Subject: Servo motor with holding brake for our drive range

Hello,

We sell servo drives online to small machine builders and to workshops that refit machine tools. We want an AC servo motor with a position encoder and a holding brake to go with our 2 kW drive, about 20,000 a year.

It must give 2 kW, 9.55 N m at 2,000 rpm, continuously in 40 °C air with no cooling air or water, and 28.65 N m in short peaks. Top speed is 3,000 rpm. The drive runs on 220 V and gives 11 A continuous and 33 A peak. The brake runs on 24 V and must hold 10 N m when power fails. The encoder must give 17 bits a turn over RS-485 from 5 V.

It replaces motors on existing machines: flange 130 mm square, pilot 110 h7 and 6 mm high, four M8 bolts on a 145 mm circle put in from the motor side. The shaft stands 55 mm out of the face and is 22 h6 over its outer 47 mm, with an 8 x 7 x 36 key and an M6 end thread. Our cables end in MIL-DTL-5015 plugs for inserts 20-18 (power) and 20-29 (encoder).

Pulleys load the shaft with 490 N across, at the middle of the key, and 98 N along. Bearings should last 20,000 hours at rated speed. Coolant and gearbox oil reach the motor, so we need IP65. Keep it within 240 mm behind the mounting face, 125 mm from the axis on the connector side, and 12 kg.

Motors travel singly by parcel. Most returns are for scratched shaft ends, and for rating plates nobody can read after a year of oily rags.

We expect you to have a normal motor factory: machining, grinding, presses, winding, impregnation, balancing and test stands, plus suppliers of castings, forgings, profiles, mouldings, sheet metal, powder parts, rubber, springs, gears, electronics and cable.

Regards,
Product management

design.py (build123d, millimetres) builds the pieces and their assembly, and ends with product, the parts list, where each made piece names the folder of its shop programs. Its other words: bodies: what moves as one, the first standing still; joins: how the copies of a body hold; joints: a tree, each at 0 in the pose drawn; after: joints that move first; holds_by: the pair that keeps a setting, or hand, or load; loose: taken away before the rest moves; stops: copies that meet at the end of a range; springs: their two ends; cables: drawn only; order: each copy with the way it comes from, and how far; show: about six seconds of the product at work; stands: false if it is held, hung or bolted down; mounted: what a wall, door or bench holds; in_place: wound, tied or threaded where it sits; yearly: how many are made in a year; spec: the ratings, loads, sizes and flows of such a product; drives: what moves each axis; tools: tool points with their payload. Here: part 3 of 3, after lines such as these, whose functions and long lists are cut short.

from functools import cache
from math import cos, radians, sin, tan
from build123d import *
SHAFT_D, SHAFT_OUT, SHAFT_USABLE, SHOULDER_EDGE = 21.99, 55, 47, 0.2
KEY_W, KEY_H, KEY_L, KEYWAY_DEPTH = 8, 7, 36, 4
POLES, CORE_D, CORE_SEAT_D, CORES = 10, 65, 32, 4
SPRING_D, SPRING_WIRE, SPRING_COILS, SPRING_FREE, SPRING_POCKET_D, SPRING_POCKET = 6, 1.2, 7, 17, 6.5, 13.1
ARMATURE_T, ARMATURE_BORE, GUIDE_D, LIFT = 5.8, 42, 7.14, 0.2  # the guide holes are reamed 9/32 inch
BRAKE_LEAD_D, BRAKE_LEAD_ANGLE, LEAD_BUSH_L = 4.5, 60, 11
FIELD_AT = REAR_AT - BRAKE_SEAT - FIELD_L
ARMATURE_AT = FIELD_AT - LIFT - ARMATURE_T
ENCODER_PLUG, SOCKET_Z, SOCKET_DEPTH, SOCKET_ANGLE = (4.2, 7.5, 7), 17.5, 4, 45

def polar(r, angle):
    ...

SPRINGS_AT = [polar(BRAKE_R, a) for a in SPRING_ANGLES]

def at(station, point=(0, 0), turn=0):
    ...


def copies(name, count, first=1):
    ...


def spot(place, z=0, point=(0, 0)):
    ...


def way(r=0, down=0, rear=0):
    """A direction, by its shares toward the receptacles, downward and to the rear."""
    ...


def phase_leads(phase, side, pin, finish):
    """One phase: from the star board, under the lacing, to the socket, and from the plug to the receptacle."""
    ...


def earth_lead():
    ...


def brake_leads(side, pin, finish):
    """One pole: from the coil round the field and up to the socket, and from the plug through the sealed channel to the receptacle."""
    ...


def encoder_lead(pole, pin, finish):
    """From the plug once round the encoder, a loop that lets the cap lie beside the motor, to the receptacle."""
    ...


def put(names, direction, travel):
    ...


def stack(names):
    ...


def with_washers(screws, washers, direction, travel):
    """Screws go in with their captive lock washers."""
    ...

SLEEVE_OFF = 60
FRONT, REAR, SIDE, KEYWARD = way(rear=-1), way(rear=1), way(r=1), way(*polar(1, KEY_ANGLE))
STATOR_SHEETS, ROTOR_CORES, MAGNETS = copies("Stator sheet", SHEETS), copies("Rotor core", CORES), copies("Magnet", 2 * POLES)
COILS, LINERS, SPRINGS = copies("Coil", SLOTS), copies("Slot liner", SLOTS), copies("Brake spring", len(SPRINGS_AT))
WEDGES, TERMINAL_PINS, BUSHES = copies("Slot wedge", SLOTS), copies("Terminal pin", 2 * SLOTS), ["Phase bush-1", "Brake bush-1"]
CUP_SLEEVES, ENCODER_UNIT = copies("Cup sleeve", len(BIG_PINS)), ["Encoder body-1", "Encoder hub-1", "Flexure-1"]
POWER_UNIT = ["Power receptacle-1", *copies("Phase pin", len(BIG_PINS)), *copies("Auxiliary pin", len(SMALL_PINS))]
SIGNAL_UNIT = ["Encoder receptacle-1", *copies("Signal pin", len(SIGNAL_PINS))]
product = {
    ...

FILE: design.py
    "bodies": {
        "frame": ["Housing-1"],
        # The friction disc also floats along its hub, by half the armature's lift
        "rotor": ["Shaft-1", "Output key-1", "Core key-1", "Hub key-1", *copies("Balance ring", 2), *ROTOR_CORES, *MAGNETS, "Rotor band-1",
                  "Front bearing inner-1", "Rear bearing inner-1", "Shaft circlip-1", "Hub circlip-1", "Brake hub-1", "Friction disc-1",
                  "Encoder hub-1", "Hub screw-1"],
        "armature": ["Armature-1"],
        "sleeve": ["Sleeve-1"],
    },
    "joins": [
        # The stator is shrunk in; its sheets, insulators, coils, wedges and board are bonded by the impregnating varnish
        *[[sheet, "Housing-1", "press"] for sheet in STATOR_SHEETS],
        *[[a, b, "glue"] for a, b in zip(STATOR_SHEETS, STATOR_SHEETS[1:])],
        ["End insulator-1", STATOR_SHEETS[0], "glue"], ["End insulator-2", STATOR_SHEETS[-1], "glue"],
        *[[coil_name, "End insulator-2", "glue"] for coil_name in COILS],
        *[[wedge_name, liner_name, "glue"] for wedge_name, liner_name in zip(WEDGES, LINERS)],
        *[[pin, "End insulator-2", "press"] for pin in TERMINAL_PINS],
        *[[pin, other, "solder"] for k, pin in enumerate(TERMINAL_PINS) for other in (COILS[k // 2], "Star board-1")],
        ["Star board-1", "End insulator-2", "glue"], ["Lacing-1", "Star board-1", "linked"],
        *[[magnet_name, ROTOR_CORES[0 if k < POLES else -1], "glue"] for k, magnet_name in enumerate(MAGNETS)],
        *[["Rotor band-1", magnet_name, "glue"] for magnet_name in MAGNETS],
        *[[name, "Shaft-1", "glue"] for name in (*ROTOR_CORES, "Brake hub-1")],  # retaining compound takes up the keys' play
        *[[name, "Shaft-1", "press"] for name in ("Balance ring-1", "Balance ring-2", "Front bearing inner-1", "Rear bearing inner-1", "Output key-1")],
        ["Oil seal-1", "Front shield-1", "press"], ["Label-1", "Housing-1", "glue"], ["Label film-1", "Label-1", "glue"],
        *[[name, "Housing-1", "press"] for name in (*copies("Dowel", 2), "Stator pin-1", *BUSHES)],
        ["Brake coil-1", "Brake field-1", "glue"], ["Lead bush-1", "Brake field-1", "glue"],
        # The sealant of the channel also beds the two sockets
        ["Lead seal-1", "Housing-1", "glue"], ["Phase plug-1", "Housing-1", "glue"], ["Brake plug-1", "Cover gasket-1", "glue"],
        *[[sleeve_name, pin, "glue"] for sleeve_name, pin in zip(CUP_SLEEVES, POWER_UNIT[1:])],
        ["Encoder plug-1", "Encoder body-1", "press"],
    ],
    "joints": [
        {"name": "shaft", "type": "hinge", "on": "frame", "moves": "rotor", "at": spot(at(0)), "axis": REAR, "after": {"brake": LIFT, "sleeve": SLEEVE_OFF}},
        {"name": "brake", "type": "slide", "on": "frame", "moves": "armature", "at": spot(at(ARMATURE_AT)), "axis": REAR, "range": [0, LIFT]},
        {"name": "sleeve", "type": "slide", "on": "frame", "moves": "sleeve", "at": spot(at(-SHAFT_OUT)), "axis": FRONT, "range": [0, SLEEVE_OFF],
         "loose": True, "holds_by": ["Sleeve-1", "Shaft-1"]},
    ],
    "stops": [{"joint": "brake", "at": 0, "between": ["Armature-1", "Friction disc-1"]}, {"joint": "brake", "at": LIFT, "between": ["Armature-1", "Brake field-1"]}],
    "springs": [{"copy": name, "from": ["armature", spot(at(FIELD_AT - LIFT, p))], "to": ["frame", spot(at(FIELD_AT + SPRING_POCKET, p))]} for name, p in zip(SPRINGS, SPRINGS_AT)],
    "drives": [{"joint": "shaft", "by": ["Coil-1", "Magnet-1"], "rated": 9.55, "peak": 28.65, "speed": 18000, "brake": True}],
    "tools": [{"on": "Shaft-1", "at": spot(at(KEY_L / 2 - SHAFT_OUT)), "payload_kg": 50}],  # the permitted 490 N across the shaft
    # Rails, all from the servo drive in its cabinet, which also holds the fuses, the overload limit, the stop circuit and the brake's relay:
    #   U, V, W: inverter on 220 V, 110 V at the motor, 11 A rated, 33 A peak; pins F, I, B, red, white and black 1.5 mm2 leads,
    #      the plug in the connector base, star board, coils
    #   Earth: pin E, green and yellow lead, lug on a screw of its own, on bare metal of the housing; on through the base's two bare rails,
    #      and through the receptacles' screws and toothed washers to their shells
    #   Brake: 24 V, 0.8 A, switched off by the stop circuit; pins G and H, two leads, the plug under the lead cover, brake coil
    #   Encoder: 5 V, 0.1 A on pins S and R, RS-485 data on A and B, shield on L; five leads to the encoder's plug
    "cables": [
        *phase_leads("U", 1, "F", "red plastic"), *phase_leads("V", 0, "I", "white plastic"), *phase_leads("W", -1, "B", "black plastic"),
        earth_lead(), *brake_leads(1, "G", "yellow plastic"), *brake_leads(-1, "H", "blue plastic"),
        encoder_lead(1, "S", "red plastic"), encoder_lead(2, "R", "black plastic"), encoder_lead(3, "L", "grey plastic"),
        encoder_lead(4, "A", "blue plastic"), encoder_lead(5, "B", "purple plastic"),
    ],
    "order": [
        *stack(STATOR_SHEETS), put(LINERS, REAR, 80), put("End insulator-1", FRONT, 15), put("End insulator-2", REAR, 15), put(TERMINAL_PINS, REAR, 15),
        {"put": COILS, "in_place": "wound"}, put(WEDGES, REAR, 90), put("Star board-1", REAR, 15), {"put": ["Lacing-1"], "in_place": "tied"},
        # The housing is heated to 160 C, which gives 0.2 of play, and drops over the stator
        {"group": "housing", "steps": [{"put": ["Housing-1"]}, put("Dowel-1", FRONT, 15), put("Dowel-2", REAR, 15), put("Stator pin-1", SIDE, 15)]},
        put("@housing", FRONT, 145), put(BUSHES, SIDE, 15),
        {"group": "front end", "steps": [
            {"put": ["Shaft-1"]}, put("Balance ring-1", REAR, 170), put("Core key-1", KEYWARD, 15),
            *[put(name, REAR, 165) for name in ROTOR_CORES],
            put(MAGNETS[:POLES], REAR, 80), put(MAGNETS[POLES:], REAR, 45), put("Balance ring-2", REAR, 100),
            {"put": ["Rotor band-1"], "in_place": "wound"},
            put("Hub key-1", KEYWARD, 15), put("Brake hub-1", REAR, 80), put("Hub circlip-1", REAR, 60),
            {"group": "front bearing", "steps": [
                {"put": ["Front shield-1"]}, put(["Front bearing inner-1", "Front bearing outer-1"], REAR, 30),
                put("Bearing retainer-1", REAR, 15), put(copies("Retainer screw", 4), REAR, 15), put("Front O-ring-1", REAR, 15)]},
            put("@front bearing", FRONT, 85), put("Shaft circlip-1", FRONT, 65), put("Oil seal-1", FRONT, 60)]},
        put("@front end", FRONT, 180),
        *with_washers(copies("Shield screw", 4), copies("Shield washer", 4), FRONT, 35),
        # The brake's socket goes out through its bush; the brake, lifted by 24 V, then slides onto its hub in plain view
        {"group": "brake", "steps": [
            {"put": ["Brake field-1"]}, put("Brake coil-1", FRONT, 20), put("Lead bush-1", way(*polar(1, BRAKE_LEAD_ANGLE)), 15),
            put(SPRINGS, FRONT, 20), put(copies("Brake spacer", 3), FRONT, 15),
            put("Armature-1", FRONT, 15), put("Friction disc-1", FRONT, 15), put("Brake plate-1", FRONT, 15), put(copies("Plate screw", 3), FRONT, 25)]},
        put("@brake", REAR, 75),
        # The rear bearing is pressed on by its inner ring; the shield slides over it, and draws the brake into its register
        put(["Rear bearing inner-1", "Rear bearing outer-1"], REAR, 35),
        {"group": "rear end", "steps": [{"put": ["Rear shield-1"]}, put("Wave washer-1", FRONT, 30), put("Rear O-ring-1", FRONT, 15)]},
        put("@rear end", REAR, 45),
        *with_washers(copies("Shield screw", 4, 5), copies("Shield washer", 4, 5), REAR, 30), put(copies("Brake screw", 4), REAR, 35),
        put(ENCODER_UNIT, REAR, 25), put("Hub screw-1", REAR, 22), put(copies("Flexure screw", 2), REAR, 30), put("Cap O-ring-1", REAR, 35),
        # Each receptacle is wired on the bench and screwed to its cap or base, which goes on once the plugs are mated
        {"group": "cap", "steps": [
            {"put": ["Encoder cap-1"]}, put("Receptacle gasket-2", SIDE, 15), put(SIGNAL_UNIT, SIDE, 25),
            *with_washers(copies("Receptacle screw", 4, 5), copies("Receptacle washer", 4, 5), SIDE, 30)]},
        put("Encoder plug-1", way(*polar(1, SOCKET_ANGLE)), 10), put("@cap", REAR, 40),
        *with_washers(copies("Small screw", 3), copies("Small washer", 3), REAR, 50),
        {"group": "base", "steps": [
            {"put": ["Connector base-1"]}, put("Receptacle gasket-1", SIDE, 15),
            {"group": "power receptacle", "steps": [{"put": POWER_UNIT}, put(CUP_SLEEVES, way(r=-1), 10)]}, put("@power receptacle", SIDE, 25),
            *with_washers(copies("Receptacle screw", 4), copies("Receptacle washer", 4), SIDE, 30)]},
        put("Earth lug-1", SIDE, 15), *with_washers(["Earth screw-1"], ["Earth washer-1"], SIDE, 15), put("Phase plug-1", SIDE, 15),
        {"put": ["Lead seal-1"], "in_place": "poured"}, put("Base gasket-1", SIDE, 15), put("@base", SIDE, 25),
        *with_washers(copies("Small screw", 4, 4), copies("Small washer", 4, 4), SIDE, 35),
        put("Cover gasket-1", SIDE, 15), put("Brake plug-1", SIDE, 15), put("Lead cover-1", SIDE, 15), put(copies("Cover screw", 2), SIDE, 20),
        # On the test stand, direct current from U to V holds the rotor, and that angle is written into the encoder as its zero
        put("Label-1", SIDE, 15), put("Label film-1", SIDE, 15), put("Output key-1", KEYWARD, 15), put("Sleeve-1", FRONT, SLEEVE_OFF),
    ],
    "show": [{"move": {"sleeve": SLEEVE_OFF}, "seconds": 0.8}, {"move": {"brake": LIFT}, "seconds": 0.2},
             {"move": {"shaft": 90}, "seconds": 0.6}, {"move": {"shaft": 180}, "seconds": 0.6},
             {"move": {"shaft": 1080}, "seconds": 2, "steady": True}, {"move": {"shaft": 0}, "seconds": 1.8}, {"move": {"brake": 0}, "seconds": 0.2}],
    "stands": False,
    "mounted": ["Front shield-1"],
    "spec": {"grams": 9200, "volts": 220, "watts": 2000, "ip": 65, "size": [272, 178, 130],
             "mates": [["Front shield-1", "PCD 145"], ["Shaft-1", "M6"]],
             "loads": [{"on": "Shaft-1", "newtons": 490, "way": [0, 0, -1], "at": spot(at(KEY_L / 2 - SHAFT_OUT))},
                       {"on": "Shaft-1", "newtons": 98, "way": REAR, "at": spot(at(-SHAFT_OUT))}]},
}
